**Hand-over after the visit: navigation test rover**

The customer is a space-navigation lab with its own small workshop. It needs one four-wheeled rover this year to try lunar positioning methods on volcanic ground, day and night. Its staff will build and maintain it.

**Carries**
- Payload: 10 kg, on four M6 threads, 200 × 100 mm apart.
- Their instruments: two stereo cameras (180 × 38 × 36 mm), a computer (130 × 175 × 90 mm), two satellite receivers with antennas, and a network radio.
- Main camera at least 1.0 m up, kept level against 20° of roll and aimed 0 to 40° down.
- Antennas at least 800 mm apart, with open sky above 15°.
- Adjustable light ahead.

**Drives**
- 0.9 m/s on the flat, a 15° loose slope, and turns on the spot in sand, all with payload.
- All wheels stay down with one on a 140 mm block. 200 mm clear under the body.
- Wheels without air, and no rubber on the soil, because slip is compared with lunar wheels. They must give 10 mm over a stone before going solid.
- One wheel hitting a post at full speed must leave no lasting damage.
- 48 V supply, 460 W average for 1.7 hours a charge.

**Limits**
- 1,400 long, 1,150 wide and 1,750 mm high, for their van.
- 70 kg without payload, for four people to lift.
- Blown dust, showers, 0 to 35 °C.
- Emergency stop by hand from either side and by radio; no single fault may defeat it.
- Battery changed in the field with hand tools, their instruments in place.

**Money**
About €40,000 for parts and outside work, without their instruments and labour.

---

**What the ground asks**

The 70 kg aim is tight for this equipment, so I size for 80.6 kg plus 10 kg of payload: 90.6 kg, or 889 N, taken as 890. A wheel normally carries a quarter, 222 N, and half, 445 N, when the rover stands on two diagonal wheels. The hardest case is one wheel meeting a post. I estimate 2.3 kN there. At 365 mm from the middle that turns the axle with 840 N·m.

**Keeping four wheels down**

On a rigid frame each wheel would need about 70 mm of travel, 35 up and 35 down, and a flexible wheel gives far less. Two side arms with a wheel at each end, joined by a differential, would work. But the wheels' inner faces are 293 mm from the middle, and straight arms must run inside them. The body would shrink to about 480 mm wide.

I choose two axles that roll about a lengthwise pivot, linked by a rocker on each side of the body. The links make the axles roll in opposite directions, so the body takes their mean roll, and the body can be 670 mm wide between the axles. Each axle rolls 7° to the stops. With a 730 mm track, 730 × sin 14° gives 177 mm between opposite wheels. The links sit 374 mm out and move 46 mm; the rocker's 220 mm arm follows with 12°. Nothing here needs a motor.

**Steering without steering gear**

Steered wheels would add four more drives, which the budget argues against. The rover steers by skidding. With a 920 mm wheelbase, sideways friction of 0.5 and rolling resistance of 0.15, each wheel needs 222 × (0.5 × 460/365 + 0.15) × 0.17 = 29 N·m. The 15° slope, with the same rolling resistance, needs about 15 N·m.

Each hub gets a bought 48 V motor with a 75:1 gearhead: 0.5 N·m × 75 × 0.8 = 30 N·m rated, 45 peak. At 4,300 rpm a 170 mm wheel radius gives 1.02 m/s. The spring brake holds 0.5 N·m at the motor.

**A wheel that gives**

A rigid metal wheel passes every stone to the camera, and a filled tyre puts rubber on the soil. The rim is therefore thirty hinged plates of 0.5 mm stainless spring steel, carried by sixty leaf springs of 0.6 mm strip. The two rows of springs lean in opposite directions and carry torque both ways. After 13.5 mm the plates land on a rubber buffer round a spoked middle ring. At that point I estimate 790 MPa in the springs, whose strip yields at 1,200; a test wheel must confirm it.

The drive sits mostly inside the wheel, in a fixed aluminium tube. Two 60 × 78 × 10 bearings, 46 mm between centres, straddle the wheel's middle plane and carry the wheel. The gearhead's shaft drives through a loose hexagon, so it carries torque only.

**Surviving the post**

The push comes in 135 mm below the axle's pivot, which adds 310 N·m at right angles to the 840: 895 N·m in all. The axle shaft is 25 mm at its bearings: 895 N·m / 1,534 mm³ = 583 MPa. Hardened and tempered 420 steel yields at 600 and would leave about 2 % for a harder push than I estimate, so the shaft is 17-4PH stainless, aged to yield at 1,000. The two taper roller bearings stand back to back with about 37 mm between load centres, so each sees about 24 kN plus its share of the direct load, against 32 kN static. As the spine from pivot to beam, 55 × 5 mm tube would have 895 N·m / 9,014 mm³ = 99 MPa, and 102 with the push itself, where about 100 is available beside a weld. The wall is therefore 8 mm: 895 N·m / 12,204 mm³ = 73 MPa. The push adds 5 MPa in the shaft and 2 in the spine. At the spine's flange the screw holes leave room for a fillet of only 3 mm throat, so the tube's end is bevelled and welded through its whole wall. The spine passes through both walls of the beam and is welded to each. Half of the 840 N·m crosses the beam at the middle of those holes: 420 N·m / 5,810 mm³ = 72 MPa. If it's taken up evenly, the worst place is 12 mm toward the struck wheel: 603 N·m / 6,870 mm³ = 88 MPa. The peak at the holes' edge isn't in that sum. Eight M6 screws hold each axle cartridge in an 8 mm bulkhead.

**Body and deck**

The body is a folded 3 mm tub between two bulkheads, with slotted stringers inside. Bought enclosures have no place for the axle loads. Milled outriggers take the deck posts and bump stops into the stringers, so the thin lid and its gasket carry neither.

Deck and mast are 20 mm slotted profile, because instruments will move between trials. The antennas stand at the mast's top corners, 908 mm apart. The top lamp between them, tilted fully up, rises about 11° above their horizon. Two more lamps stand near the deck's front corners, and all three tilt by hand.

**Holding the camera still**

Thirty grousers at 57 rpm shake the rover at up to 29 Hz. The camera hangs on four rubber dampers below a 20 × 40 rail laid flat. I estimate sway at 31 Hz and bounce at 46. Two direct-drive motors level and tilt it. A sliding counterweight balances the head: 0.7 kg held within 2 mm needs 0.014 N·m of the motors' 0.15.

**Making one**

At one a year no mould or press tool pays. Plates are laser cut, sheet is folded, profile is sawn, round parts are turned, and the few awkward shapes are printed in nylon. The flanges at the axle joints are faced after welding, since welding pulls them out of square. To save mass, the bulkheads and cross bars are pocketed and the middle rings spoked.

Motors, bearings, seals, rod ends, battery, connectors, profile fittings and all electronics but one control board are bought.

**Power, stop and cables**

The pack is 48 V, 20 Ah. It feeds a fuse, an isolator and two contactors in series, then four servo drivers. Two stop buttons near the mast's outer edges and a radio receiver each use two channels to a safety relay. The relay drops both contactors and the brake supply.

Each hub cable hangs in a free loop between axle and body, because the axle rolls. Leads enter the body through sealed sockets, and the lid's sockets are coded by circuit.

**Building and reaching it**

Build the body first, then axles, drives and wheels, rockers, floor electrics and lid, and then deck, mast and instruments. Battery and control board go in last, through the lid's two hatches. The payload bolts to the battery hatch, the largest clear area on the lid.

**Check against the brief**

- Payload: met, four M6 at 200 × 100 mm; 98 N × 172 mm / 4 / 300 mm³ = 14 MPa in the hatch, of 240.
- Speed: met, 1.02 m/s. Slope: 15 of 30 N·m. Spot turn: 29 of 30 N·m, too close on assumed friction. Both to be tested in sand; a turn that needs more calls for stronger motors.
- Block: met, 177 mm by geometry. Body clearance: met, 251 mm at the drain plug. The wheel carriers beside the wheels are only 108 mm up.
- Wheel give: 13.5 mm of room before the buffer, with metal on the soil; the springs' strength over that travel is to be tested.
- Post: not shown. The sums give 75 MPa beside the spine's welds and 88 in the beam against about 100, and 588 in the shaft against 1,000, but leave out the peak at the beam's holes and the wheel itself; to be tested after 3.
- Run time: 460 W × 1.7 h = 782 Wh of 960; to be tested.
- Camera: height and angles met, levelling to be tested. Its lens stays about 1.1 m up at full tilt, with 25° of roll each way and 0 to 45° down. The sway frequency is close enough to the grousers' to amplify their shaking; the dampers or hanger must be stiffened, and it must be measured.
- Antennas: met, 908 mm and about 11°. Light: to be tested.
- Size: met, 1,260 long and about 1,570 high with the top lamp tilted up. Width is 964 over the mast corners and about 1,030 with an antenna lead's loop.
- Mass: missed, about 80.6 kg by estimate. Four people lift 20 kg each.
- Dust and temperature: to be tested. Showers: missed. The gimbal motors and driver, the cameras, the radio stop's receiver and the units on the lid need rain covers.
- Stop: two channels into the relay and two contactors behind it; to be tested with the wheels raised, fault by fault. Still open: a short to 24 V past the relay's contacts would hold all brakes off, and the rover could roll on a slope.
- Battery change: met with hand tools, but ten screws come out first, and the payload has to be lifted off with the hatch. The lab must agree to that, or the payload needs another mount.
- Cost: not costed; 4 must show whether €40,000 is enough. Skid steering, passive suspension, stock profile and processes without moulds or press tools serve it.

**Next**

None of this is in the model yet; all but the test in 2 hold up its release.

1. Ask the lab whether five people can lift the rover, at 16 kg each against the brief's 17.5. If not, nearly 11 kg must come out and the strength sums be redone. Ask too whether the payload may come off with the battery hatch; if not, draw another mount for it.
2. Draw the rain covers, and test the computer's cooling under its own.
3. Work out the stress at the beam's holes and in the wheel at 2.3 kN, and thicken what falls short. Stiffen the camera's dampers or hanger.
4. Give the brakes a second, separate break in their supply, and price all parts and outside work.

design.py (build123d, millimetres) builds the pieces and their assembly, and ends with product, the parts list, where each made piece names the folder of its shop programs. Its other words: bodies: what moves as one, the first standing still; joins: how the copies of a body hold; joints: a tree, each at 0 in the pose drawn; stops: copies that meet at the end of a range; loops: pins that close a linkage; couples: gears, screws, belts and cables; rolls: how it runs on the floor; cables: drawn only; order: each copy with the way it comes from, and how far; show: about six seconds of the product at work; along: threaded on before the wire is fixed; carries: the load of its use; yearly: how many are made in a year; spec: the ratings, loads, sizes and flows of such a product; drives: what moves each axis; tools: tool points with their payload; tolerances: datums, sizes and fits that matter, by piece. Part 1 of 5:

FILE: design.py
"""Four-wheeled lunar navigation test rover: x to its right, y forward, z up."""
from collections import defaultdict, namedtuple
from math import asin, atan, cos, degrees, hypot, radians, sin, sqrt, tan

from build123d import *


# ---------------------------------------------------------------- general
BREAK = 0.5  # lead-in on turned edges
EDGE_BREAK = 0.3  # on the cut edges of plates that are too large to tumble
CLEAR = {3: 3.4, 4: 4.5, 5: 5.5, 6: 6.6, 8: 9}  # ISO 273 medium
PITCH = {3: 0.5, 4: 0.7, 5: 0.8, 6: 1, 8: 1.25, 10: 0.75, 14: 1, 16: 1.5, 20: 1.5, 22: 1.5, 6.35: 1.27}
SINK = 2.24  # ISO 10642 head over its thread
PRESS = 0.02  # pivot seats N7, key seat P9 and dowels
DOWEL_D, DOWEL_L, DOWEL_PLAY = 6, 16, 0.03  # ISO 2338

# ---------------------------------------------------------------- slotted profile, series 20, slot 6
CELL, PROFILE_R, CORE_D, CORE_TAP = 20, 1.5, 4.2, 16
HEAD_SEAT = 9.5  # an M5 head passes the slot's lips and bears on the core
SLOT_W, SLOT_LIP, SLOT_ROOM, SLOT_DEPTH, SLOT_FLOOR = 6, 1.6, 11.8, 6, 5.8

# ---------------------------------------------------------------- flexible wheel
WHEEL_R, WHEEL_W, WHEELBASE = 170, 144, 920
PLATES = 30  # count
STEP = 360 / PLATES
PIN_D, PIN_HOLE, PIN_HEAD_D, PIN_HEAD_H = 5, 5.2, 6.4, 0.6
PIN_WALL = 0.5  # the tube is drawn half hard and yields at 760 MPa; a stone under a pin gives 590 when it lands on the buffer tyre
EYE_R, EYE_TURN = PIN_HOLE / 2, 280
TREAD_T, TREAD_NOTCH, KNUCKLE_GAP = 0.5, 7, 0.3
GROUSER_H, GROUSER_R, GROUSER_CREST, GROUSER_FLANK = 9, 2, 1, 60  # it stands 3 over knuckles, spring eyes and pin heads, and takes the wear
WEB_R = WHEEL_R - GROUSER_H - TREAD_T
HINGE_R = (WEB_R + TREAD_T + EYE_R) / cos(radians(STEP / 2))
TREAD_PITCH = 2 * HINGE_R * sin(radians(STEP / 2))
GROUSER_SLANT = (GROUSER_H - (2 * GROUSER_R + TREAD_T) * (1 - cos(radians(GROUSER_FLANK)))) / sin(radians(GROUSER_FLANK))
GROUSER_FOOT = GROUSER_CREST / 2 + (2 * GROUSER_R + TREAD_T) * sin(radians(GROUSER_FLANK)) + GROUSER_SLANT * cos(radians(GROUSER_FLANK))
TREAD_RUN = (GROUSER_CREST / 2, (-GROUSER_FLANK, GROUSER_R), GROUSER_SLANT, (GROUSER_FLANK, GROUSER_R), TREAD_PITCH / 2 - GROUSER_FOOT, (EYE_TURN, EYE_R))
RING_D, RING_BORE, RING_T, ANCHOR_R, RING_HOLE, RING_HOLE_R = 178, 94, 4, 83, 10, 70
LEAF_T, LEAF_ARC, LEAF_FLAT, LEAF_LEAD = 0.6, 72, 1, 1.5 * STEP  # strip 1.4310 +C1500, yield 1200 MPa; at 230 N the wheel gives 3.4 on one grouser and 3.2 on two, with 260 MPa
LEAF_FREE = 2  # each half of the bow is rolled so many degrees further than it sits, which takes up the play of the pins
LEAF_ROW, TINES, TINE_W, TINE_PITCH, TINE_L, LEAF_BAND, LEAF_SLIT = 35, 3, 8, 20, 8, 22, 1.5
WHEEL_GIVE = 13.5  # on one grouser at the rated 445 N, half the laden rover, with 790 MPa in the springs; then the tread lands on the buffer tyre
TYRE_W, TYRE_H, TYRE_CROWN, TYRE_LIP, TYRE_GRIP = 10, 10, 3, 1, 5  # a 30 mm stone at full speed squeezes it by 4, with 940 MPa in the springs
MIDDLE_RING_R, MIDDLE_RING_BORE, MIDDLE_RIM, SPOKE_W, LEAF_RELIEF = WEB_R - WHEEL_GIVE - TYRE_H, 154, 10, 5, 1.2
LEAF_W = 2 * (WHEEL_W / 2 - RING_T - KNUCKLE_GAP - LEAF_ROW)
LEAF_CHORD = sqrt(ANCHOR_R**2 + HINGE_R**2 - 2 * ANCHOR_R * HINGE_R * cos(radians(LEAF_LEAD)))
LEAF_R = (LEAF_CHORD / 2 - LEAF_FLAT - LEAF_FLAT * cos(radians(LEAF_ARC / 2))) / sin(radians(LEAF_ARC / 2)) - LEAF_T - EYE_R
LEAF_RISE = LEAF_R + LEAF_T - (LEAF_R + LEAF_T + EYE_R) * cos(radians(LEAF_ARC / 2)) + LEAF_FLAT * sin(radians(LEAF_ARC / 2))
LEAF_RUN = (LEAF_FLAT, (LEAF_ARC / 2, LEAF_R), LEAF_FLAT, (-EYE_TURN, EYE_R))  # the eyes curl outward, so that the bow clears the tread
LEAF_FORK = LEAF_CHORD / 2 - TINE_L

# ---------------------------------------------------------------- hub drive: z runs outward from the carrier's outer face
CARRIER_X, WHEEL_IN = 250, 43
WHEEL_OUT = WHEEL_IN + WHEEL_W
WHEEL_PCD, TUBE_PCD, HUB_SCREWS = 106, 88, 6
RATIO, MOTOR_RPM, RATED_TORQUE, PEAK_TORQUE = 75, 4300, 30, 45
GEAR_D, GEAR_L, GEAR_FACE, GEAR_PILOT, GEAR_PCD, GEAR_TAP = 52, 78, 150, 32, 40, 11
GEAR_SHAFT, GEAR_SHAFT_L, KEY_W, KEY_L, KEY_IN_SHAFT, KEY_IN_HUB = 14, 36, 5, 25, 3, 2.3  # DIN 6885 A
GEAR_JOURNAL = GEAR_SHAFT - 0.02  # g6 in the drive hub's H7: the hub slides on by hand, with no thrust on the gearhead's bearings
SET_SCREW_D, SET_SCREW_L, SET_SCREW_KEY = 4, 4, 2  # ISO 4026; it lies 1 under the drive hub's flat
MOTOR_D, MOTOR_L, MOTOR_SHAFT, ROTOR_D = 60, 38, 8, 35
BRAKE_D, BRAKE_L, ENCODER_D, ENCODER_L = 48, 14, 30, 9
GEAR_Z = GEAR_FACE - GEAR_L
MOTOR_Z = GEAR_Z - MOTOR_L
BRAKE_Z = MOTOR_Z - BRAKE_L
ENCODER_Z = BRAKE_Z - ENCODER_L
KEY_Z = GEAR_FACE + GEAR_SHAFT_L - 2 - KEY_L / 2
HUB_BORE, HUB_OD, HUB_B, HUB_INNER_RIM, HUB_OUTER_RIM = 60, 78, 10, 65, 73  # bearing 61812 and its shoulders
HUB_SPACER_L, INNER_BEARING_Z = 36, 91
HUB_PRESS = 0.045  # R7: the aluminium drum keeps its grip on the outer rings to about 65 C
DRUM_RELIEF, SEAT_LEAD = HUB_OD + 0.4, 1  # each bearing slides freely to its own seat, from its own end of the drum
OUTER_BEARING_Z = INNER_BEARING_Z + HUB_B + HUB_SPACER_L
CLIP_Z, CLIP_T, CLIP_GROOVE_D, CLIP_GROOVE_W = OUTER_BEARING_Z + HUB_B, 2, 57, 2.15  # DIN 471 groove
SEAL_BORE, SEAL_OD, SEAL_W, SEAL_Z = 70, 90, 10, WHEEL_IN + 1  # DIN 3760
WEAR_BORE, WEAR_L, SHIELD_D, SHIELD_GAP = 69.4, 16, 92, 0.8  # the seal runs on a hard sleeve, behind a step of the tube that keeps sand off it
WEAR_SEAT = WEAR_BORE + 0.09  # h7: the aluminium tube keeps its grip in the steel sleeve on a frosty night
TUBE_D, TUBE_HEAD_L, NOSE_T = 100, WHEEL_IN - 4, 6
HEAD_HOLE, HEAD_HOLE_L, HEAD_HOLES = 8.5, 33, 3  # lightening holes between each two screws of the tube's head
CAP_D, CAP_L, CAP_WEB, CAP_PILOT = 74, 8, 3, 40
CORD, CORD_BORE, CORD_GROOVE_D, CORD_GROOVE_W, CORD_Z = 2, 70, 70.8, 2.5, 3  # O-ring 70 x 2
CORD_ROOM, FACE_CORD_D = 1.6, 83.6  # two O-rings 78 x 2 seal the faces of the drive flange
DRUM_D, DRUM_WAIST, DRUM_FLANGE, SHORT = 118, 85, 9, 0.4  # the drum's spigots stop short, so that the screws clamp the anchor rings
SHIELD_Z = WHEEL_IN + SHORT - SHIELD_GAP
HEX_AF, HEX_PLAY, HEX_Z, HEX_LEAD = 24, 0.1, GEAR_FACE + NOSE_T + 2, 2.5  # the steel drive hub floats in the flange's hexagon
FLANGE_T, FLANGE_HUB, FLANGE_Z, FLANGE_SPIGOT = 5, 38, HEX_Z + 4, 4
COVER_D, COVER_H, COVER_SKIN, COVER_DISH = 158, 10, 2, 76
COVER_HOLLOW = (152, 122)  # a ring groove in its inner face
CARRIER_W, CARRIER_T, CARRIER_RIM, CARRIER_POCKET, POCKET_TOP = 124, 10, 10, 3, 82
CARRIER_WEB = CARRIER_T - CARRIER_POCKET

# ---------------------------------------------------------------- connectors
SOCKET_THREAD, SOCKET_NOSE, WALL_HOLE, COUPLING_PITCH = 16, 14, 16.2, 1
DRIVE_COUPLING, DRIVE_THREAD, DRIVE_HOLE, DRIVE_TAIL, DRIVE_HEXAGON = 23, 20, 20.3, 8, (25, 4)  # M23 connectors, 16 + 3 contacts, on a thread M20 x 1.5
DRIVE_GRIP, DRIVE_NOSE, DRIVE_NUT, DRIVE_PLUG_D, DRIVE_PLUG_L = 10, 20, (27, 28), 22, 68  # from the wall's outer face
PLUG_H, PLUG_L, PLUG_LEAN = 40, 45, 40
Shell = namedtuple("Shell", "coupling thread hole face tail flange insert reach plug_d plug_l nut")
M12 = Shell(12, SOCKET_THREAD, WALL_HOLE, 10, 9, 20, 8.4, 8, 15, 34, "Gland nut")  # rear-mounted, IEC 61076-2-101 and -111
M8 = Shell(8, 10, 10.2, 8, 7, 13, 5.4, 6.5, 10, 28, "Socket nut M10")  # rear-mounted, IEC 61076-2-104
# Each kind of circuit has a coding of its own, so that no plug enters a wrong socket: shell, contact size, rings of contacts (circle, count), angles of the keys
CODINGS = {"Computer": (M12, 1.5, [(5, 4)], (0, 90, 270)), "Switch": (M12, 1.5, [(4.6, 4)], (0, 180)), "Lamp": (M12, 1, [(5, 4), (0, 1)], (90, 270)),
           "CAN": (M12, 1, [(5, 4), (0, 1)], (0,)), "Lid": (M12, 0.8, [(5.5, 7), (0, 1)], (0,)), "Radio stop": (M12, 0.6, [(6, 9), (2.2, 3)], (0,)),
           "Receiver": (M8, 1, [(3.2, 3)], ()), "Host": (M8, 1, [(3.2, 4)], (0,))}
CODING_KEY, CONTACT_L, INSERT_PLAY = 1.2, 5, 0.2

# ---------------------------------------------------------------- body
BODY_W, BODY_L, FLOOR_Z, BODY_H, BILGE = 670, 384, 256, 180, 32
LID_Z, LID_T, LID_L, LID_SHOULDER = FLOOR_Z + BODY_H, 3, 424, 340
LID_TOP = LID_Z + LID_T
BULKHEAD_T, TUB_T, TUB_R = 8, 3, 4  # a knock leaves 185 to 225 MPa in the bulkhead
BULKHEAD_POCKET, POCKET_R = (214, 70, 5.5), 10  # in the inner face
BULKHEAD_POCKETS = [(side * 195, z) for side in (-1, 1) for z in (54, 130)]
INSIDE_L, FLOOR_TOP = BODY_L - 2 * BULKHEAD_T, FLOOR_Z + TUB_T
GASKET_T, GASKET_ROOM, GASKET_W, FRAME_GASKET_W, LID_GASKET_W = 3, 2, 10, 8, 5.5  # soft closed-cell EPDM sponge, 35 kPa at a quarter's squeeze
WALL_H = BODY_H - GASKET_ROOM  # the lid bears on the stringers, and the walls' edges press into its gasket
TUB_L = INSIDE_L - 2 * GASKET_ROOM
TUB_SETBACK = (TUB_R + TUB_T) * tan(radians(22.5))
TUB_RUN = (BODY_W / 2 - BILGE - TUB_SETBACK, (45, TUB_R), BILGE * sqrt(2) - 2 * TUB_SETBACK, (45, TUB_R), WALL_H - BILGE - TUB_SETBACK)
WALL_X, KEEL_X = BODY_W / 2 - TUB_T - CELL / 2, 60  # stringers
KEEL_Z, CHINE_Z, GUNWALE_Z = FLOOR_TOP + CELL / 2, 310, LID_Z - CELL / 2
STRINGERS = [(side * x, z) for side in (-1, 1) for x, z in ((KEEL_X, KEEL_Z), (KEEL_X, GUNWALE_Z), (WALL_X, CHINE_Z), (WALL_X, GUNWALE_Z))]
TUB_SCREW_Y, LID_SCREW_Y = 120, 170
KEEL_ROW, KEEL_PITCH = 11, 32  # a row of screws clamps each keel stringer to the floor, which takes the axles' thrust from it
HUB_LEAD_X, HUB_LEAD_Z, DRAIN_AT = 200, 380, (0, 80)
HATCH_T, HATCH_LAP, HATCH_R, HATCH_SCREW_OUT = 3, 20, 8, 13
RIVET_NUT_D, RIVET_NUT_L, RIVET_NUT_HEAD, RIVET_NUT_THREAD = 6, 19, 9, (5, 17)  # their heads are the hatches' stops
PAYLOAD_PITCH, CLINCH_HOLE, CLINCH_L, CLINCH_TAP = (100, 200), 8.7, 12, 9  # four M6 for the payload, VESA 200 x 100
BATTERY_WAY, EQUIPMENT_WAY = ((-198, 0), (146, 240)), ((190, -20), (200, 292))  # openings in the lid: middle, size
HATCH_Z = LID_TOP + GASKET_ROOM
HATCH_TOP = HATCH_Z + HATCH_T

# ---------------------------------------------------------------- pivot cartridge: z runs outward from the wall's outer face
PIVOT_BORE, PIVOT_OD, PIVOT_B, PIVOT_CUP, PIVOT_INNER_RIM, PIVOT_OUTER_RIM = 25, 47, 15, 11.5, 30, 40
JOURNAL = PIVOT_BORE - 0.02  # g6: it slides out by hand; the end screw clamps the inner rings
HOUSING_HOLE, HOUSING_L = 56, 46
Mount = namedtuple("Mount", "flange_d flange_t neck circle screw angles")
ROCKER_MOUNT = Mount(80, 8, 11, 68, 5, (45,))  # four M5
AXLE_MOUNT = Mount(96, 10, 13, 82, 6, (17, 51))  # eight M6; in a knock the worst has 8 kN with prying, and yields at 12
PIVOT_SEAT, PIVOT_SPAN, END_WASHER_T, SHAFT_TAP = -2, 14, 10, 19
END_RECESS_D, END_FLOOR = 15, 4  # DIN 974 for M8: the screw's head lies in the end washer, whose deep rim keeps it flat
SHIM, END_PLAY = (35, PIVOT_BORE, 0.5), 0.03  # DIN 988; the pack between the two spacers is made up to suit the bearings, 0.5 to 1.15, until a dial shows this play
PIVOT_SPACER_L = (PIVOT_SPAN - SHIM[2]) / 2
PIVOT_END = PIVOT_SEAT - 2 * PIVOT_B - PIVOT_SPAN
PIVOT_SEAL_W = 7  # DIN 3760; the cartridge is packed with grease, and its flange bedded in sealant

# ---------------------------------------------------------------- axles and rockers
ROLL_Z, ROCKER_Z, AXLE_ROLL, ROCKER_SWING = 305, 368, 7, 12  # to the bump stops, which can give 6 more before metal meets
BAR_Y, BAR_T, BAR_LOW, BAR_HIGH, KING_W, KING_TOP = 220, 12, 275, 328, 80, 405
BAR_POCKET, BAR_POCKETS = (280, 35, 8), [(side * 195, (BAR_LOW + BAR_HIGH) / 2 - ROLL_Z) for side in (-1, 1)]  # in the face toward the body
BEAM, BEAM_WALL, BEAM_R = 70, 3, 6
BEAM_FLANGE_T, BEAM_FLANGE_H, BEAM_BOLTS, BEAM_VENT = 8, 90, (102, 44), 56
BEAM_L = 2 * (CARRIER_X - CARRIER_T - BEAM_FLANGE_T)
SPINE_D, SPINE_WALL, SPINE_HOLE, SPINE_FLANGE_D, SPINE_FLANGE_T, SPINE_PCD, SPINE_PILOT = 55, 8, 55.2, 86, 10, 70, 25
SPINE_BEVEL = 6  # the weld to the spine's flange fills it and goes through the whole wall, backed by the flange's spigot
SPINE_Y = BAR_Y + BAR_T / 2 + SPINE_FLANGE_T
SPINE_L = WHEELBASE / 2 + BEAM / 2 - SPINE_Y
SPINE_PLUG_D, SPINE_PLUG_T = SPINE_D - 2 * SPINE_WALL - 0.4, 4
STAY_W, STAY_T, STAY_R, STAY_FLAT, STAY_TOP_X, STAY_FOOT_Y, STAY_TAP = 16, 3, 4, 28, 20, 48, 11
STAY_TOP = Vector(STAY_TOP_X, -BAR_Y, KING_TOP)
STAY_FOOT = Vector((BEAM_L + BEAM_FLANGE_T) / 2, STAY_FOOT_Y - WHEELBASE / 2, ROLL_Z + BEAM_FLANGE_H / 2)
STAY_SPAN, STAY_DROP = hypot(STAY_FOOT.X - STAY_TOP.X, STAY_FOOT.Y - STAY_TOP.Y), STAY_TOP.Z - STAY_FOOT.Z
STAY_REACH = STAY_SPAN + STAY_W - 2 * STAY_FLAT
STAY_SLANT = sqrt(STAY_REACH**2 + STAY_DROP**2 - 4 * (STAY_R + STAY_T / 2) * STAY_DROP)
STAY_ANGLE = 2 * degrees(atan(STAY_DROP / (STAY_REACH + STAY_SLANT)))
STAY_RUN = (STAY_FLAT, (-STAY_ANGLE, STAY_R), STAY_SLANT, (STAY_ANGLE, STAY_R), STAY_FLAT)
LINK_X, LINK_LOW_X, LINK_LOW_Z, LINK_L, LINK_LEAN = 374, 377, 318, 57, 1.4  # the lean evens out the arcs of bar and rocker, and the splay the rod ends' tilt
LINK_SPLAY = degrees(asin((LINK_LOW_X - LINK_X) / LINK_L))
LINK_RISE = LINK_L * cos(radians(LINK_SPLAY))
LINK_TOP_Y, LINK_TOP_Z = BAR_Y + LINK_RISE * sin(radians(LINK_LEAN)), LINK_LOW_Z + LINK_RISE * cos(radians(LINK_LEAN))
BALL_D, BALL_W, EYE_W, MALE_EYE, MALE_L, FEMALE_EYE, FEMALE_L = 12.7, 9, 6.75, 20, 36, 18, 30  # ISO 12240-4 K, M6: 13 degrees of tilt
CHEEK_T, CHEEK_GAP, CHEEK_BORE, ROCKER_HUB_D, ROCKER_CAP_D, ROCKER_CAP_T = 4, 26, 20, 36, 38, 8
CHEEK_IN, CHEEK_OUT = LINK_X - CHEEK_GAP / 2 - CHEEK_T, LINK_X + CHEEK_GAP / 2 + CHEEK_T
CHEEK_HALF = [(232, -22), (245, 3), (230, 18), (70, 27), (30, 58)]
BAR_END, BETWEEN_CHEEKS = LINK_LOW_X - CHEEK_GAP / 2, CHEEK_IN + CHEEK_T
GUARD_X, GUARD_T, GUARD_SCREW_Z, GUARD_SPACER_D, BAR_TAP = 404, 4, 300, 12, 20
GUARD_OUTLINE = [(-39, 24), (24, 24), (24, -8), (-18, -50), (-94, -50)]  # about the link's bolt, x away from the body's middle
SPACER_D, SPACER_BORE = 9, 6.2
BALL_SPACER_L, LINK_SPACER_L, GUARD_SPACER_L = (CHEEK_GAP - BALL_W) / 2, GUARD_X - LINK_LOW_X - BALL_W / 2, GUARD_X - BAR_END
STOP_Y, STOP_D, BUFFER_D, BUFFER_H, BUFFER_STUD = 165, 16, 20, 20, 18
STOP_Z = (LID_Z - BUFFER_H - STOP_D / 2 - ROCKER_Z - STOP_Y * sin(radians(ROCKER_SWING))) / cos(radians(ROCKER_SWING))
TILT_SENSOR, TILT_SENSOR_AT, TILT_SENSOR_HOLES, TILT_SENSOR_PLUG = (70, 44, 20), (98, 6), 56, 38

# ---------------------------------------------------------------- deck and gantry
DECK_W, DECK_L, POST_L, POST_Y, END_CAP_T = 840, 800, 36, 160, 2
OUTRIGGER_W, OUTRIGGER_T, OUTRIGGER_R, OUTRIGGER_BEVEL, WING_GAP = 2 * CELL, 8, 7, 14, 2  # the bevel clears the lid's edge and gasket
OUTRIGGER_FOOT, OUTRIGGER_ROOT, OUTRIGGER_H = 4, 17, 134  # a stop's 1.5 kN gives 90 MPa, and pulls each lower hammer nut with 270 N of its 800
OUTRIGGER_TAPER = [(OUTRIGGER_FOOT, -118), (11, -36), (OUTRIGGER_ROOT, -17)]  # out from the wall, and from the lid's underside
POST_Z = LID_Z + OUTRIGGER_T
DECK_Z = POST_Z + POST_L + CELL
DECK_TOP, RAIL_X, END_Y = DECK_Z + CELL, (DECK_W - CELL) / 2, (DECK_L - CELL) / 2
SIDE_RAIL_L, END_RAIL_L, CROSS_RAIL_L = DECK_L - 2 * CELL, DECK_W - 2 * END_CAP_T, DECK_W - 2 * CELL
UPRIGHT_Y, UPRIGHT_L = 170, 930
GANTRY_TOP = DECK_TOP + UPRIGHT_L
LOW_RAIL, CAMERA_RAIL, TOP_RAIL = (UPRIGHT_Y + CELL / 2, 980), (UPRIGHT_Y, 1250), (UPRIGHT_Y, GANTRY_TOP - CELL / 2)
CAMERA_CELLS = [(CAMERA_RAIL[0] + side * CELL / 2, CAMERA_RAIL[1]) for side in (-1, 1)]  # this rail is 20 x 40, laid flat, so that the gimbal can't twist it
REAR_CELL = CAMERA_CELLS[0]
REAR_BRACE_L, REAR_BRACE_LEAN, FRONT_BRACE_L, FRONT_BRACE_LEAN = 900, 35, 530, 20
BRACE_PLATE_T, BRACE_PLATE_R, BRACE_HOLES, BRACE_HEEL = 3, 9, (12, 32), (-8, 20)
BRACKET_LEG, BRACKET_T, BRACKET_HOLE, BRACKET_WEB = 38, 3, 24, 2.5
GUSSET_OUTLINE = [(-105, 0), (-105, -20), (-12, -107), (10, -107), (10, -58), (72, 8), (72, 24), (12, 24), (-14, 0)]  # about the upright's top
GUSSET_W, GUSSET_PLAY, GUSSET_HOLE = 50, 0.2, 80
ANTENNA, ANTENNA_H, ANTENNA_X, ANTENNA_HOLES = 52, 14, 44, 38
TIE_Z, LEFT_TIE_Z, TIE_X, TIE_W, TIE_T = (606, 880, 1111, 1290), (590, 880), (140, 175), 4.8, 1.2
BRACE_TIE_ALONG, RAIL_TIE_X = 510, (294, 318)
SLOT_COVER_X, SLOT_COVER_L, CLIP, CLIP_AT = 220, 140, (14, 14, 9), (114, 335)

# ---------------------------------------------------------------- cameras and gimbal
CAMERA_W, CAMERA_D, CAMERA_H, BASELINE, LENS_D, TRIPOD = 180, 38, 36, 120, 22, 6.35  # tripod thread 1/4-20
GIMBAL_T, GIMBAL_R, GIMBAL_Z, TILT_REACH, CAMERA_DOWN = 6, 9, 1146, 62, 20  # both axes pass through the head's centre of mass
ROLL_X, ROLL_SWING, TILT_MIDDLE, TILT_SWING = -20, 27, 22.5, 24.5  # to the stops, 2 degrees beyond the working ranges
STOP_PIN_D, STOP_PIN_L, STOP_PIN_R, STOP_PIN_PLAY, FAN_R, FAN_W = 6, 24, 27, 0.3, 24, 22
WEIGHT_D, WEIGHT_L, WEIGHT_BEHIND, WEIGHT_TRIM, WEIGHT_TAP, TAIL_W = 30, 40, 42, 3, 13, 28
GYRO, GYRO_X, LEAD_X, LEAD_HOLE = (16, 14, 5), 31, 12, 14
DAMPER_PITCH, DAMPER_D, DAMPER_H, DAMPER_STUD, DAMPER_POST, GIMBAL_SCREW_X, GIMBAL_PLATE_T = 66, 15, 8, 10, 16, 52, 3
# On its rail, dampers, hanger and arm the camera sways at 31 Hz and bounces at 46, above the 29 of the grousers at full speed
HANGER, HANGER_NECK, HANGER_LEG = 82, 14, 56
HANGER_TOP = CAMERA_RAIL[1] - CELL / 2 - GIMBAL_PLATE_T - DAMPER_POST - DAMPER_H
PANCAKE_D, PANCAKE_L, PANCAKE_BASE, PANCAKE_PCD, PANCAKE_TAP, ARM_W = 42, 21, 8, 20, 6, 32
HANGER_DROP = HANGER_TOP - GIMBAL_T - GIMBAL_Z
HANGER_RUN = (HANGER + HANGER_NECK, (-90, GIMBAL_R), HANGER_DROP - GIMBAL_R + PANCAKE_D / 2)
ROLL_MOTOR_Y = CAMERA_RAIL[0] - HANGER / 2 - HANGER_NECK - GIMBAL_R
TILT_MOTOR_X = 42  # left of the roll axis
EAR_X = ROLL_X - TILT_MOTOR_X + PANCAKE_L
TILT_Y = ROLL_MOTOR_Y + PANCAKE_L + GIMBAL_T + TILT_REACH
ARM_RUN = (ARM_W / 2 + TILT_MOTOR_X - GIMBAL_R, (90, GIMBAL_R), TILT_REACH - GIMBAL_R + ARM_W / 2)
CRADLE_W, CRADLE_T, CAMERA_AHEAD, CAMERA_ABOVE = 60, 5, 47, 3
HOLDER_W, HOLDER_SCREW_X, FRONT_CAMERA_AHEAD, HOOD_H = 90, 30, 22, 16
GIMBAL_BOX, GIMBAL_BOX_HOLES = (46, 46, 20), [(-18, 12), (18, 12)]

# ---------------------------------------------------------------- lamps
LAMP_W, LAMP_D, LAMP_H, LAMP_AHEAD, LAMP_ABOVE, LAMP_DOWN, LAMP_SWING, DECK_LAMP_X = 46, 56, 44, 10, 10, 10, 30, 324
FOOT_L, FOOT_H, FOOT_TOP, FOOT_TOE = 90, 23, 24, 5
LUG_W, YOKE_T, YOKE_W, YOKE_H, YOKE_CROWN = 16, 2, 22, 32, 8
WELD_NUT_HOLE = 8  # DIN 929 M6
YOKE_SHOULDER = (LAMP_ABOVE - YOKE_W / 2 * sin(radians(LAMP_SWING))) / cos(radians(LAMP_SWING))  # the lamp's underside stops here
YOKE_RUN = (LUG_W / 2 - YOKE_T, (90, YOKE_T), YOKE_H + YOKE_CROWN - 2 * YOKE_T)

# ---------------------------------------------------------------- electrics: sizes, places, fixing holes
BATTERY, BATTERY_AT = (135, 230, 154), BATTERY_WAY[0]
BATTERY_BAY, BATTERY_PLUG = (44, 90, 44), (28, 38, 32)  # the plug stands in a bay in the pack's top, with a finger's room on each side, and pulls upward
BATTERY_SOCKET = Vector((BATTERY[0] - BATTERY_BAY[0]) / 2, 0, BATTERY[2] - BATTERY_BAY[2])
TRAY_T, TRAY_RIM, TRAY_PLAY, TRAY_CORNER = 2, 20, 0.5, 10
TRAY_FLARE, TRAY_LIP = 25, 16  # the lips catch the pack wherever the opening lets it down
TRAY_RUNS = [(size / 2 + TRAY_PLAY - TRAY_T, (90, TRAY_T), TRAY_RIM, (-TRAY_FLARE, TRAY_T), TRAY_LIP) for size in BATTERY[:2]]
TRAY_RIMS = [size - 2 * TRAY_CORNER for size in BATTERY[1::-1]]
TRAY_HOLES = [(x, y) for x in (-40, 40) for y in (-55, 55)]
PAD, PAD_Y, CUSHION = (125, 30, 12), 90, (40, 120, 20)  # of the gaskets' sponge: the hatch squeezes it by a quarter, with 170 N
BATTERY_Z = FLOOR_TOP + TRAY_T + PAD[2]
UNIT_TAP, UNIT_FOOT, NUT_ROOM, STUD_D, STUD_L = 7, 3, 14, 4, 12  # the floor's units drop onto clinch studs and are nutted from above
DRIVER, DRIVERS_AT, DRIVER_HOLES = (60, 60, 28), [(126, -148), (194, -148), (194, 118), (126, 118)], [(-24, 0), (24, 0)]
CONVERTER, CONVERTERS_AT, CONVERTER_HOLES = (56, 70, 30), [(256, -130), (246, -56), (246, 18)], [(0, -29), (0, 29)]
CONTACTOR_D, CONTACTOR_H, CONTACTORS_AT, CONTACTOR_HOLES = 40, 50, [(256, 91), (198, 65)], [(-28, 0), (28, 0)]
FUSE, FUSE_AT, FUSE_HOLES = (70, 44, 26), (126, 58), [(-29, 0), (29, 0)]
BUS, BUS_AT, BUS_HOLES = (120, 50, 32), (151, 4), [(-54, 0), (54, 0)]
RELAY, RELAY_AT, RELAY_HOLES = (90, 90, 24), (0, -78), [(-39, 0), (39, 0)]
IMU, IMU_HOLES = (58, 42, 24), [(-23, 0), (23, 0)]
BOARD, BOARD_AT, BOARD_LIFT, BOARD_HOLE = (120, 90, 1.6), (153, -69), 12, 3.2
BOARD_HOLES = [(x, y) for x in (-55, 55) for y in (-40, 40)]
FLOOR_UNITS = [*[("Servo driver", at, DRIVER_HOLES) for at in DRIVERS_AT],
               *[(f"Converter {volts} V", at, CONVERTER_HOLES) for volts, at in zip((24, 12, 5), CONVERTERS_AT)],
               *[("Contactor", at, CONTACTOR_HOLES) for at in CONTACTORS_AT], ("Safety relay", RELAY_AT, RELAY_HOLES),
               ("Main fuse", FUSE_AT, FUSE_HOLES), ("Distribution block", BUS_AT, BUS_HOLES), ("Inertial unit", (0, 0), IMU_HOLES)]
TURNED = {DRIVERS_AT[2]: 180, DRIVERS_AT[3]: 180, CONTACTORS_AT[0]: 90}  # so that their cables have room to bend
COMPUTER, COMPUTER_AT, MOUNT_D, MOUNT_H, MOUNT_STUD, BUTTON_D, BUTTON_Z = (130, 175, 90), (177, -97), 20, 15, 12, 19, 52
COMPUTER_HOLES = [(x, y) for x in (-50, 50) for y in (-60, 60)]
SWITCH, SWITCH_AT, SWITCH_HOLES, PORTS, PORT_PITCH, PLUG_RISE = (34, 220, 50), (-82, -40), [(0, -90), (0, 90)], 6, 34, 22
RECEIVER, RECEIVERS_AT, RECEIVER_HOLES = (76, 62, 44), [(5, -128), (5, -52)], [(-28, 0), (28, 0)]
LID_UNITS = [("Network switch", SWITCH_AT, SWITCH_HOLES), *[("Satellite receiver", at, RECEIVER_HOLES) for at in RECEIVERS_AT]]
LID_ROWS = (("5 V 0", "5 V 1", "host"), ("switch", "stop buttons", "computer"), ("inclinometer", "radio stop", "gimbal"), ("left lamp", "top lamp", "right lamp"))
LID_SOCKETS = {name: (x, y) for y, row in zip((4, 32, 60, 88), LID_ROWS) for x, name in zip((-28, 0, 28), row)}  # one sealed socket for each lead
LID_CODINGS = {"5 V 0": "Receiver", "5 V 1": "Receiver", "host": "Host", "switch": "Switch", "stop buttons": "Lid", "computer": "Computer", "inclinometer": "CAN",
               "radio stop": "Radio stop", "gimbal": "CAN", "left lamp": "Lamp", "top lamp": "Lamp", "right lamp": "Lamp"}  # sockets of one coding have the same volts and pins
CHARGE_AT, ISOLATOR_AT, PANEL_HOLE, PANEL_THREAD = (130, 169), (0, 146), 22.3, 22  # IEC 60947-5-1 hole
ISOLATOR_D, ISOLATOR_L, ISOLATOR_NECK, SPINDLE, SPINDLE_TOP, HANDLE = 50, 38, 14, 8, 24, (46, 9, 16)
TERMINAL_Y, TERMINAL_Z, TERMINAL_L, TERMINAL_PAD = 14, -ISOLATOR_L - 7, 15, (18, 16)  # two M8 studs on shoulders
LUG_PALM, LUG_T, LUG_PLAY, LUG_REACH, LUG_BARREL = 12.5, 2, 0.1, 21, (6.8, 9)  # tube lugs for 10 mm2 and M8
BOOT_T, BOOT_STRETCH, BOOT_TOP, BOOT_FLOOR, BOOT_WINDOW = 2, 1.2, 12 - ISOLATOR_L, TERMINAL_Z - TERMINAL_L - 2, 9
STOP_BUTTON_AT, STOP_BUTTON_DEPTH = (-34, -44), 28  # in each gusset's front cheek, 1400 above the ground and in reach from the side
RADIO, RADIO_ALONG, REMOTE, REMOTE_X, EAR, EAR_T = (230, 32, 28), 730, (56, 24, 14), -305, 16, 3
RADIO_R, RADIO_SEAMS, RADIO_TIE_X, RADIO_STUB_X, RADIO_PORT_Z, RADIO_PLUG = 7, (-50, 0), 68, 30, 17, (20, 48)
SEAM, CAMERA_SEAM = 0.8, 5  # the parting grooves of bought cases
WHIP_X = -272
WHIP_PATH = [(14, -8, -4), (30, -8, 25), (42, -8, 70), (52, -8, 116)]

UP, DOWN = (Align.CENTER, Align.CENTER, Align.MIN), (Align.CENTER, Align.CENTER, Align.MAX)
X, Y, Z = Vector(1, 0, 0), Vector(0, 1, 0), Vector(0, 0, 1)
SIDES = (-1, 1)


# ================================================================ sketches and features that pieces share
def polar(r, angle, z=0):
    return Vector(r * cos(radians(angle)), r * sin(radians(angle)), z)


def circle_of(pcd, count, z=0, start=0):
    return [polar(pcd / 2, start + k * 360 / count, z) for k in range(count)]


def frame(origin, z_dir, x_dir=None):
    return Plane(origin, x_dir=x_dir, z_dir=z_dir).location


def shifted(at, points):
    return [(at[0] + x, at[1] + y) for x, y in points]


def holes(d, points, out=Z, depth=None):
    """Holes that enter against out: blind with a depth, else right through."""
    with Locations(*[frame(p, out) for p in points]):
        Cylinder(d / 2, depth, align=DOWN, mode=Mode.SUBTRACT) if depth else Hole(d / 2)


def sunk_holes(size, points, out=Z):
    with Locations(*[frame(p, out) for p in points]):
        CounterSinkHole(CLEAR[size] / 2, SINK * size / 2, counter_sink_angle=90)


def steps(z, *rows):
    """Points (radius, z) along turned steps, each given as (diameter, z of its end)."""
    points = []
    for d, end in rows:
        points += [(d / 2, z), (d / 2, end)]
        z = end
    return points


def broken(outside, inside, size=BREAK):
    """The closed half outline of a turned piece, with its outer corners chamfered."""
    corners = [Vector(p) for p in outside + inside[::-1]]
    points = []
    for before, p, after in zip(corners[-1:] + corners, corners, corners[1:] + corners[:1]):
        come, go = (p - before).normalized(), (after - p).normalized()
        points += [p - come * size, p + go * size] if size and p.X > 0 and come.cross(go).Z > 0.99 else [p]
    return [(p.X, p.Y) for p in points]


def half_section(outside, inside=None, size=BREAK):
    with BuildSketch(Plane.XZ) as section:
        Polygon(*broken(outside, inside or [(0, outside[0][1]), (0, outside[-1][1])], size), align=None)
    return section.sketch


def sleeve(d, bore, length, z=0):
    return steps(z, (d, z + length)), steps(z, (bore, z + length))


def bent_section(t, run, both_ways=False):
    """Sheet of thickness t that leaves the origin along x: flats, and bends as (angle, inner radius)."""
    ends = []
    with BuildSketch() as section:
        with BuildLine():
            for lift in (0, t):
                at, heading = Vector(0, lift), 0
                for leg in run:
                    if isinstance(leg, tuple):
                        turn, r = leg
                        r = r + t - lift if turn > 0 else -r - lift
                        centre = at + polar(r, heading + 90)
                        to = centre + polar(r, heading + turn - 90)
                        ThreePointArc(at, centre + polar(r, heading + turn / 2 - 90), to)
                        heading += turn
                    else:
                        to = at + polar(leg, heading)
                        Line(at, to)
                    at = to
                ends.append(at)
            Line(*ends)
            Line((0, 0), (0, t))
        make_face()
        if both_ways:
            mirror(about=Plane.YZ)
    return section.sketch


def cores(cells):
    return [((k - (cells - 1) / 2) * CELL, 0) for k in range(cells)]


def profile_section(cells):
    """Slotted profile, one cell or two along x."""
    flank = (SLOT_ROOM - SLOT_FLOOR) / 2
    half = [(SLOT_FLOOR / 2, -SLOT_DEPTH), (SLOT_ROOM / 2, flank - SLOT_DEPTH), (SLOT_ROOM / 2, -SLOT_LIP), (SLOT_W / 2, -SLOT_LIP), (SLOT_W / 2, 0)]
    faces = [Location((x, side * CELL / 2), 90 - side * 90) for x, _ in cores(cells) for side in SIDES] + [Location((side * cells * CELL / 2, 0), -side * 90) for side in SIDES]
    with BuildSketch() as section:
        RectangleRounded(cells * CELL, CELL, PROFILE_R)
        with Locations(*faces):
            Polygon(*half, *[(-x, y) for x, y in half[::-1]], align=None, mode=Mode.SUBTRACT)
        with Locations(*cores(cells)):
            Circle(CORE_D / 2, mode=Mode.SUBTRACT)
        if cells == 2:
            neck = (CELL - SLOT_ROOM) / 2 - SLOT_LIP
            quarter = [(SLOT_DEPTH, SLOT_FLOOR / 2), (neck, SLOT_FLOOR / 2 + SLOT_DEPTH - neck), (neck, CELL / 2 - SLOT_LIP)]
            upper = quarter + [(-x, y) for x, y in quarter[::-1]]
            Polygon(*upper, *[(-x, -y) for x, y in upper], align=None, mode=Mode.SUBTRACT)
    return section.sketch


def tap_cores(cells, length, ends=SIDES):
    for end in ends:
        holes(5, [(x, y, end * length / 2) for x, y in cores(cells)], Z * end, CORE_TAP)


def turned(outline, size=BREAK):
    with BuildPart() as piece:
        revolve(half_section(*outline, size=size), Axis.Z)
    return piece.part


def hexagon(across_flats, z, height):
    with BuildSketch(Plane.XY.offset(z)) as plan:
        RegularPolygon(across_flats / 2, 6, major_radius=False)
    return dict(to_extrude=plan.sketch, amount=height)


def pockets(size, middles):
    """Lightening pockets in the face at z = 0."""
    with BuildSketch() as plan:
        with Locations(*middles):
            RectangleRounded(*size[:2], POCKET_R)
    extrude(plan.sketch, size[2], mode=Mode.SUBTRACT)


def case(size, r, fixing=(), thread=4, depth=UNIT_TAP):
    """A bought unit's case on z = 0, with tapped holes in its base."""
    with BuildSketch() as plan:
        RectangleRounded(*size[:2], r)
    extrude(plan.sketch, size[2])
    if fixing:
        holes(thread, fixing, -Z, depth)


# ================================================================ wheel
def knuckles():
    """The spans along a hinge that the springs' eyes leave free; the two plates take them in turn."""
    eyes = [row * LEAF_ROW + (k - (TINES - 1) / 2) * TINE_PITCH for row in SIDES for k in range(TINES)]
    edges = sorted([0, 0, *[side * (WHEEL_W / 2 + KNUCKLE_GAP) for side in SIDES], *[z + side * TINE_W / 2 for z in eyes for side in SIDES]])
    return [(a + KNUCKLE_GAP, b - KNUCKLE_GAP) for a, b in zip(edges[::2], edges[1::2])]


def tread_plan(reach, web=TREAD_PITCH - 2 * TREAD_NOTCH):
    with BuildSketch() as plan:
        Rectangle(web, WHEEL_W)
        for k, (a, b) in enumerate(knuckles()):
            with Locations(((-1) ** k * reach / 2, (a + b) / 2)):
                Rectangle(reach, b - a)
    return plan.sketch


def make_tread_plate():
    with BuildPart() as plate:  # about its grouser's crest; the knuckles curl outward
        extrude(bent_section(TREAD_T, TREAD_RUN, True), WHEEL_W / 2, both=True)
        extrude(Plane.XZ * tread_plan(TREAD_PITCH), TREAD_PITCH, both=True, mode=Mode.INTERSECT)
    return plate.part


def leaf_plan(reach, taper):
    """Three tines at each end, which widen in even steps at the x of taper to a whole band in the middle, where the bending is greatest.
    At the anchor end the outer tines run along the strip's edges, so that the rings take the side loads of a skid turn."""
    outline = []
    for end, pitch in ((1, TINE_PITCH), (-1, (LEAF_W - TINE_W) / 2)):
        edges = [(TINE_W / 2, (TINE_PITCH - LEAF_SLIT) / 2), (pitch - TINE_W / 2, (TINE_PITCH + LEAF_SLIT) / 2), (pitch + TINE_W / 2, LEAF_W / 2 - LEAF_RELIEF)]
        quarter = []
        for k, (at_eye, at_band) in enumerate(edges):
            edge = [(reach, at_eye), *[(x, at_eye + (at_band - at_eye) * j / (len(taper) - 1)) for j, x in enumerate(taper)]]
            quarter += edge[::(-1) ** k]
        outline += [(end * x, end * y) for x, y in [(x, -y) for x, y in quarter[::-1]] + quarter]
    with BuildSketch() as plan:
        Polygon(*outline, align=None)
        with GridLocations(2 * taper[-1], TINE_PITCH, 2, 2):  # the slits end in round roots
            Circle(LEAF_SLIT / 2, mode=Mode.SUBTRACT)
    return plan.sketch


def make_leaf_spring():
    with BuildPart() as leaf:
        extrude(bent_section(LEAF_T, LEAF_RUN, True), LEAF_W / 2, both=True)
        extrude(Plane.XZ * leaf_plan(LEAF_CHORD, (LEAF_FORK, LEAF_BAND / 2)), LEAF_CHORD, both=True, mode=Mode.INTERSECT)
    return leaf.part


def make_wheel_pin():
    with BuildPart() as pin:  # a tube: it is laced behind a pointed needle, and then its ends are peened over
        Cylinder(PIN_D / 2, WHEEL_W)
        with Locations(*[(0, 0, end * (WHEEL_W + PIN_HEAD_H) / 2) for end in SIDES]):
            Cylinder(PIN_HEAD_D / 2, PIN_HEAD_H)
        Hole(PIN_D / 2 - PIN_WALL)
    return pin.part


def make_anchor_ring():
    with BuildPart() as ring:
        with BuildSketch():
            Circle(RING_D / 2)
            Circle(RING_BORE / 2, mode=Mode.SUBTRACT)
            with PolarLocations(ANCHOR_R, PLATES):
                Circle(PIN_HOLE / 2, mode=Mode.SUBTRACT)
            with PolarLocations(RING_HOLE_R, PLATES, STEP / 2):
                Circle(RING_HOLE / 2, mode=Mode.SUBTRACT)
        extrude(amount=RING_T)
        holes(CLEAR[5], circle_of(WHEEL_PCD, HUB_SCREWS))
    return ring.part


def make_middle_ring():
    window = [(r, side * (r * tan(radians(STEP / 2)) - SPOKE_W / 2)) for side in SIDES for r in (RING_D / 2 + 1, MIDDLE_RING_R - MIDDLE_RIM)[::-side]]
    with BuildSketch() as opening:
        Polygon(*window, align=None)
        fillet(opening.vertices(), RING_T)
    with BuildPart() as ring:  # it carries the buffer tyre between the rows of springs, and shares a blow among all the anchor pins
        with BuildSketch():
            Circle(MIDDLE_RING_R)
            Circle(MIDDLE_RING_BORE / 2, mode=Mode.SUBTRACT)
            with PolarLocations(ANCHOR_R, PLATES):
                Circle(PIN_HOLE / 2, mode=Mode.SUBTRACT)
            with PolarLocations(0, PLATES, STEP / 2):
                add(opening.sketch, mode=Mode.SUBTRACT)
        extrude(amount=RING_T)
    return ring.part


def make_buffer_tyre():
    lip, top = RING_T / 2 + TYRE_LIP, MIDDLE_RING_R + TYRE_H
    half = [(MIDDLE_RING_R, RING_T / 2), (MIDDLE_RING_R - TYRE_GRIP, RING_T / 2), (MIDDLE_RING_R - TYRE_GRIP, lip), (MIDDLE_RING_R, lip), (top - TYRE_CROWN, TYRE_W / 2), (top, TYRE_W / 2)]
    with BuildPart() as tyre:  # an edge profile, laid round the middle ring and glued; its butt joint isn't drawn
        with BuildSketch(Plane.XZ):
            Polygon(*[(r, -z) for r, z in half], *half[::-1], align=None)
        revolve(axis=Axis.Z)
    return tyre.part


DRUM_IN, DRUM_OUT = WHEEL_IN + RING_T, WHEEL_OUT - RING_T
DRUM = (steps(WHEEL_IN + SHORT, (RING_BORE - 0.4, DRUM_IN), (DRUM_D, DRUM_OUT), (RING_BORE - 0.4, WHEEL_OUT - SHORT)),
        steps(WHEEL_IN + SHORT, (SEAL_OD, SEAL_Z + SEAL_W), (DRUM_RELIEF, INNER_BEARING_Z - SEAT_LEAD))
        + steps(INNER_BEARING_Z, (HUB_OD - HUB_PRESS, INNER_BEARING_Z + HUB_B), (HUB_OUTER_RIM, OUTER_BEARING_Z), (HUB_OD - HUB_PRESS, CLIP_Z))
        + steps(CLIP_Z + SEAT_LEAD, (DRUM_RELIEF, WHEEL_OUT - CORD_ROOM), (FACE_CORD_D, WHEEL_OUT - SHORT)))
DRIVE_FLANGE = (steps(FLANGE_Z, (FLANGE_HUB, WHEEL_OUT - FLANGE_SPIGOT), (DRUM_RELIEF - 0.1, WHEEL_OUT), (DRUM_D - 0.5, WHEEL_OUT + FLANGE_T)),
                [(HEX_AF / 2 + HEX_LEAD, FLANGE_Z), *steps(FLANGE_Z + HEX_LEAD, (HEX_AF, WHEEL_OUT + FLANGE_T))])
HEX_END = GEAR_FACE + GEAR_SHAFT_L
DRIVE_HUB = ([(HEX_AF / 2 - BREAK, HEX_Z), *steps(HEX_Z + HEX_LEAD, (HEX_AF + 2 * (HEX_LEAD - BREAK), HEX_END - HEX_LEAD)), (HEX_AF / 2 - BREAK, HEX_END)], steps(HEX_Z, (GEAR_SHAFT, HEX_END)))
SET_SCREW_HOLE = Vector(0, HEX_AF / 2, KEY_Z)  # a quarter turn from the key
HUB_COVER = ([(COVER_D / 2, SHORT), (COVER_D / 2, COVER_H - 2), (COVER_D / 2 - 2, COVER_H)],
             steps(SHORT, (DRUM_D, FLANGE_T), (FACE_CORD_D - 1, FLANGE_T + CORD_ROOM), (COVER_DISH, COVER_H - COVER_SKIN), (0, COVER_H)))

DRIVE_TUBE = (steps(0, (TUBE_D, TUBE_HEAD_L), (SHIELD_D, SHIELD_Z), (WEAR_SEAT, GEAR_Z)) + steps(INNER_BEARING_Z - 2, (HUB_INNER_RIM, INNER_BEARING_Z), (HUB_BORE - 0.03, GEAR_FACE + NOSE_T)),
              steps(0, (CAP_D, CAP_L), (CAP_D - 3, TUBE_HEAD_L - 6), (MOTOR_D + 2, GEAR_Z + 1), (GEAR_D + 1, GEAR_FACE), (GEAR_PILOT, GEAR_FACE + NOSE_T)))
TUBE_CAP = (steps(-CARRIER_WEB, (CAP_PILOT - 0.05, 0), (CAP_D - 0.1, CAP_L)), steps(-CARRIER_WEB, (DRIVE_THREAD, CAP_WEB), (CAP_D - 10, CAP_L)))
HUB_INNER_SPACER = sleeve(HUB_INNER_RIM, HUB_BORE + 0.2, HUB_SPACER_L)


def make_hub_drum():
    with BuildPart() as drum:
        revolve(half_section(*DRUM), Axis.Z)
        revolve(half_section(*sleeve(RING_D, DRUM_WAIST, DRUM_OUT - DRUM_IN - 2 * DRUM_FLANGE, DRUM_IN + DRUM_FLANGE), size=0), Axis.Z, mode=Mode.SUBTRACT)
        holes(5, circle_of(WHEEL_PCD, HUB_SCREWS, DRUM_OUT))
    return drum.part


def make_drive_flange():
    with BuildPart() as flange:
        revolve(half_section(*DRIVE_FLANGE), Axis.Z)
        extrude(**hexagon(HEX_AF + HEX_PLAY, FLANGE_Z, WHEEL_W), mode=Mode.SUBTRACT)
        holes(CLEAR[5], circle_of(WHEEL_PCD, HUB_SCREWS, WHEEL_OUT))
    return flange.part


def make_drive_hub():
    with BuildPart() as hub:  # the key carries the torque, and a set screw keeps it in place along the gearhead's shaft
        revolve(half_section(*DRIVE_HUB), Axis.Z)
        extrude(**hexagon(HEX_AF, HEX_Z, GEAR_SHAFT_L), mode=Mode.INTERSECT)
        Box(GEAR_SHAFT / 2 + KEY_IN_HUB, KEY_W, HEX_END, align=(Align.MIN, Align.CENTER, Align.MIN), mode=Mode.SUBTRACT)
        holes(SET_SCREW_D, [SET_SCREW_HOLE], Y, HEX_AF / 2)
    return hub.part


def make_hub_cover():
    with BuildPart() as cover:
        revolve(half_section(*HUB_COVER), Axis.Z)
        revolve(half_section(*sleeve(*COVER_HOLLOW, COVER_H - COVER_SKIN), size=0), Axis.Z, mode=Mode.SUBTRACT)
        sunk_holes(5, circle_of(WHEEL_PCD, HUB_SCREWS, COVER_H))
    return cover.part


def head_holes():
    return [p for k in range(1, HEAD_HOLES + 1) for p in circle_of(TUBE_PCD, HUB_SCREWS, start=k * 360 / HUB_SCREWS / (HEAD_HOLES + 1))]


def make_drive_tube():
    with BuildPart() as tube:
        revolve(half_section(*DRIVE_TUBE), Axis.Z)
        revolve(half_section(*sleeve(TUBE_D, CLIP_GROOVE_D, CLIP_GROOVE_W, CLIP_Z), size=0), Axis.Z, mode=Mode.SUBTRACT)
        holes(6, circle_of(TUBE_PCD, HUB_SCREWS), -Z, CORE_TAP)
        holes(HEAD_HOLE, head_holes(), -Z, HEAD_HOLE_L)
        holes(CLEAR[5], circle_of(GEAR_PCD, 4, GEAR_FACE))
    return tube.part


def make_tube_cap():
    with BuildPart() as cap:
        revolve(half_section(*TUBE_CAP), Axis.Z)
        revolve(half_section(*sleeve(TUBE_D, CORD_GROOVE_D, CORD_GROOVE_W, CORD_Z), size=0), Axis.Z, mode=Mode.SUBTRACT)
    return cap.part


def make_hub_inner_spacer():
    return turned(HUB_INNER_SPACER)


def beam_bolts(x=0, z=0):
    return [(x + a * BEAM_BOLTS[1] / 2, b * BEAM_BOLTS[0] / 2, z) for a in SIDES for b in SIDES]


def beam_dowels(x=0, z=0):
    return [(x, side * BEAM_BOLTS[0] / 2, z) for side in SIDES]


def carrier_plan(r, top, corner):
    with BuildSketch() as plan:
        Circle(r)
        Rectangle(top, 2 * r, align=(Align.MIN, Align.CENTER))
        fillet(plan.vertices().group_by(Axis.X)[-1], corner)
    return plan.sketch


def make_wheel_carrier():
    with BuildPart() as carrier:  # x points up to the beam
        extrude(carrier_plan(CARRIER_W / 2, ROLL_Z - WHEEL_R + BEAM_FLANGE_H / 2, 5), CARRIER_T)
        extrude(carrier_plan(CARRIER_W / 2 - CARRIER_RIM, POCKET_TOP, CARRIER_RIM), CARRIER_POCKET, mode=Mode.SUBTRACT)
        holes(CAP_PILOT, [(0, 0)])
        holes(CLEAR[6], circle_of(TUBE_PCD, HUB_SCREWS))
        holes(CLEAR[8], beam_bolts(ROLL_Z - WHEEL_R))
        holes(DOWEL_D + DOWEL_PLAY, beam_dowels(ROLL_Z - WHEEL_R))
    return carrier.part


# ================================================================ pivots, axles, rockers
SHAFT_END = PIVOT_END + 1
SHAFT_FLANGE_Z = BAR_Y - BAR_T / 2 - BODY_L / 2
ROCKER_SHAFT_END = CHEEK_OUT - BODY_W / 2 - 1
PIVOT_HOUSING, AXLE_HOUSING = ((steps(-HOUSING_L, (HOUSING_HOLE - 0.3, 0), (mount.flange_d, mount.flange_t)),
                                steps(-HOUSING_L, (PIVOT_OD - PRESS, PIVOT_END + PIVOT_B + END_PLAY), (PIVOT_OUTER_RIM, PIVOT_SEAT - PIVOT_B), (PIVOT_OD - PRESS, mount.flange_t)))
                               for mount in (ROCKER_MOUNT, AXLE_MOUNT))
AXLE_SHAFT = steps(SHAFT_END, (JOURNAL, PIVOT_SEAT), (PIVOT_INNER_RIM, AXLE_MOUNT.neck), (SPINE_FLANGE_D, SHAFT_FLANGE_Z), (SPINE_PILOT - 0.05, SHAFT_FLANGE_Z + BAR_T + 6))
ROCKER_SHAFT = steps(SHAFT_END, (JOURNAL, PIVOT_SEAT), (PIVOT_INNER_RIM, ROCKER_MOUNT.neck), (ROCKER_CAP_D, CHEEK_IN - BODY_W / 2), (CHEEK_BORE - 0.05, ROCKER_SHAFT_END))
PIVOT_INNER_SPACER = sleeve(PIVOT_INNER_RIM, PIVOT_BORE + 0.2, PIVOT_SPACER_L)
SPINE_FLANGE = steps(-SPINE_PLUG_T, (SPINE_PLUG_D, 0), (SPINE_FLANGE_D, SPINE_FLANGE_T))
END_WASHER = (steps(0, (PIVOT_INNER_RIM, END_WASHER_T)), steps(0, (CLEAR[8], END_FLOOR), (END_RECESS_D, END_WASHER_T)))
ROCKER_HUB = sleeve(ROCKER_HUB_D, CHEEK_BORE + 0.5, CHEEK_GAP)
ROCKER_CAP = (steps(0, (ROCKER_CAP_D, ROCKER_CAP_T)), steps(0, (CLEAR[8], ROCKER_CAP_T - (SINK * 8 - CLEAR[8]) / 2)) + [(SINK * 4, ROCKER_CAP_T)])
STOP_SLEEVE = sleeve(STOP_D, 6, CHEEK_GAP)
BALL_SPACER, LINK_SPACER = (sleeve(SPACER_D, SPACER_BORE, length) for length in (BALL_SPACER_L, LINK_SPACER_L))
GUARD_SPACER = sleeve(GUARD_SPACER_D, SPACER_BORE, GUARD_SPACER_L)
SMALL_BREAK = 0.3


def housing_screws(mount, z=0):
    return [p for angle in mount.angles for side in SIDES for p in circle_of(mount.circle, 2, z, side * angle)]


def flanged_housing(outline, mount):
    with BuildPart() as housing:
        revolve(half_section(*outline), Axis.Z)
        holes(mount.screw, housing_screws(mount))
    return housing.part


def make_pivot_housing():
    return flanged_housing(PIVOT_HOUSING, ROCKER_MOUNT)


def make_axle_housing():
    return flanged_housing(AXLE_HOUSING, AXLE_MOUNT)


def make_pivot_inner_spacer():
    return turned(PIVOT_INNER_SPACER)


def make_end_washer():
    return turned(END_WASHER)


def make_axle_shaft():
    with BuildPart() as shaft:
        revolve(half_section(AXLE_SHAFT), Axis.Z)
        holes(8, [(0, 0, SHAFT_END)], -Z, SHAFT_TAP)
        sunk_holes(6, circle_of(SPINE_PCD, 6, AXLE_MOUNT.neck), -Z)
    return shaft.part


def make_rocker_shaft():
    with BuildPart() as shaft:
        revolve(half_section(ROCKER_SHAFT), Axis.Z)
        holes(8, [(0, 0, SHAFT_END)], -Z, SHAFT_TAP)
        holes(8, [(0, 0, ROCKER_SHAFT_END)], Z, SHAFT_TAP)
    return shaft.part


def bar_end_holes(side):
    return [(side * BAR_END, z - ROLL_Z, BAR_T / 2) for z in (LINK_LOW_Z, GUARD_SCREW_Z)]


KING_HOLES = [(side * STAY_TOP_X, KING_TOP - ROLL_Z, BAR_T / 2) for side in SIDES]


def make_cross_bar():
    with BuildPart() as bar:  # y is up, from the roll axis
        with BuildSketch() as plan:
            with Locations((0, BAR_LOW - ROLL_Z)):
                Rectangle(2 * BAR_END, BAR_HIGH - BAR_LOW, align=(Align.CENTER, Align.MIN))
                Rectangle(KING_W, KING_TOP - BAR_LOW, align=(Align.CENTER, Align.MIN))
            fillet(plan.vertices().filter_by(lambda v: abs(v.X) < KING_W and v.Y > 0), 8)
            Circle(KING_W / 2 - 0.5)
        extrude(amount=BAR_T)
        holes(SPINE_PILOT, [(0, 0)])
        holes(CLEAR[6], circle_of(SPINE_PCD, 6))
        holes(4, KING_HOLES, Y, STAY_TAP)
        pockets(BAR_POCKET, BAR_POCKETS)
        for side in SIDES:
            holes(6, bar_end_holes(side), X * side, BAR_TAP)
    return bar.part


def make_axle_beam():
    with BuildPart() as beam:
        with BuildSketch(Plane.YZ):
            RectangleRounded(BEAM, BEAM, BEAM_R)
            RectangleRounded(BEAM - 2 * BEAM_WALL, BEAM - 2 * BEAM_WALL, BEAM_R - BEAM_WALL, mode=Mode.SUBTRACT)
        extrude(amount=BEAM_L / 2, both=True)
        holes(SPINE_HOLE, [(0, 0)])  # the spine passes both walls and is welded to each
    return beam.part


STAY_HOLES = [(BEAM_FLANGE_H / 2, side * STAY_FOOT_Y, BEAM_FLANGE_T / 2) for side in SIDES]


def make_beam_flange():
    with BuildPart() as flange:
        with BuildSketch():
            RectangleRounded(BEAM_FLANGE_H, CARRIER_W, 5)
            Circle(BEAM_VENT / 2, mode=Mode.SUBTRACT)
        extrude(amount=BEAM_FLANGE_T)
        holes(CLEAR[8], beam_bolts())
        holes(DOWEL_D - PRESS, beam_dowels())
        holes(4, STAY_HOLES, X, STAY_TAP)
    return flange.part


def make_spine():
    with BuildPart() as spine:
        with BuildSketch():
            Circle(SPINE_D / 2)
            Circle(SPINE_D / 2 - SPINE_WALL, mode=Mode.SUBTRACT)
        extrude(amount=SPINE_L)
        chamfer(spine.edges().group_by(Axis.Z)[0].sort_by(SortBy.LENGTH)[-1], SPINE_BEVEL)
    return spine.part


def make_spine_plug():
    with BuildPart() as plug:  # it closes the spine, and is dressed flush with the beam
        Cylinder(SPINE_PLUG_D / 2, SPINE_PLUG_T, align=UP)
    return plug.part


def make_spine_flange():
    with BuildPart() as flange:  # its spigot centres it in the spine
        revolve(half_section(SPINE_FLANGE, size=0), Axis.Z)
        chamfer(flange.edges().filter_by(GeomType.CIRCLE).sort_by(Axis.Z)[0], BREAK)
        holes(SPINE_PILOT, [(0, 0)])
        holes(6, circle_of(SPINE_PCD, 6))
    return flange.part
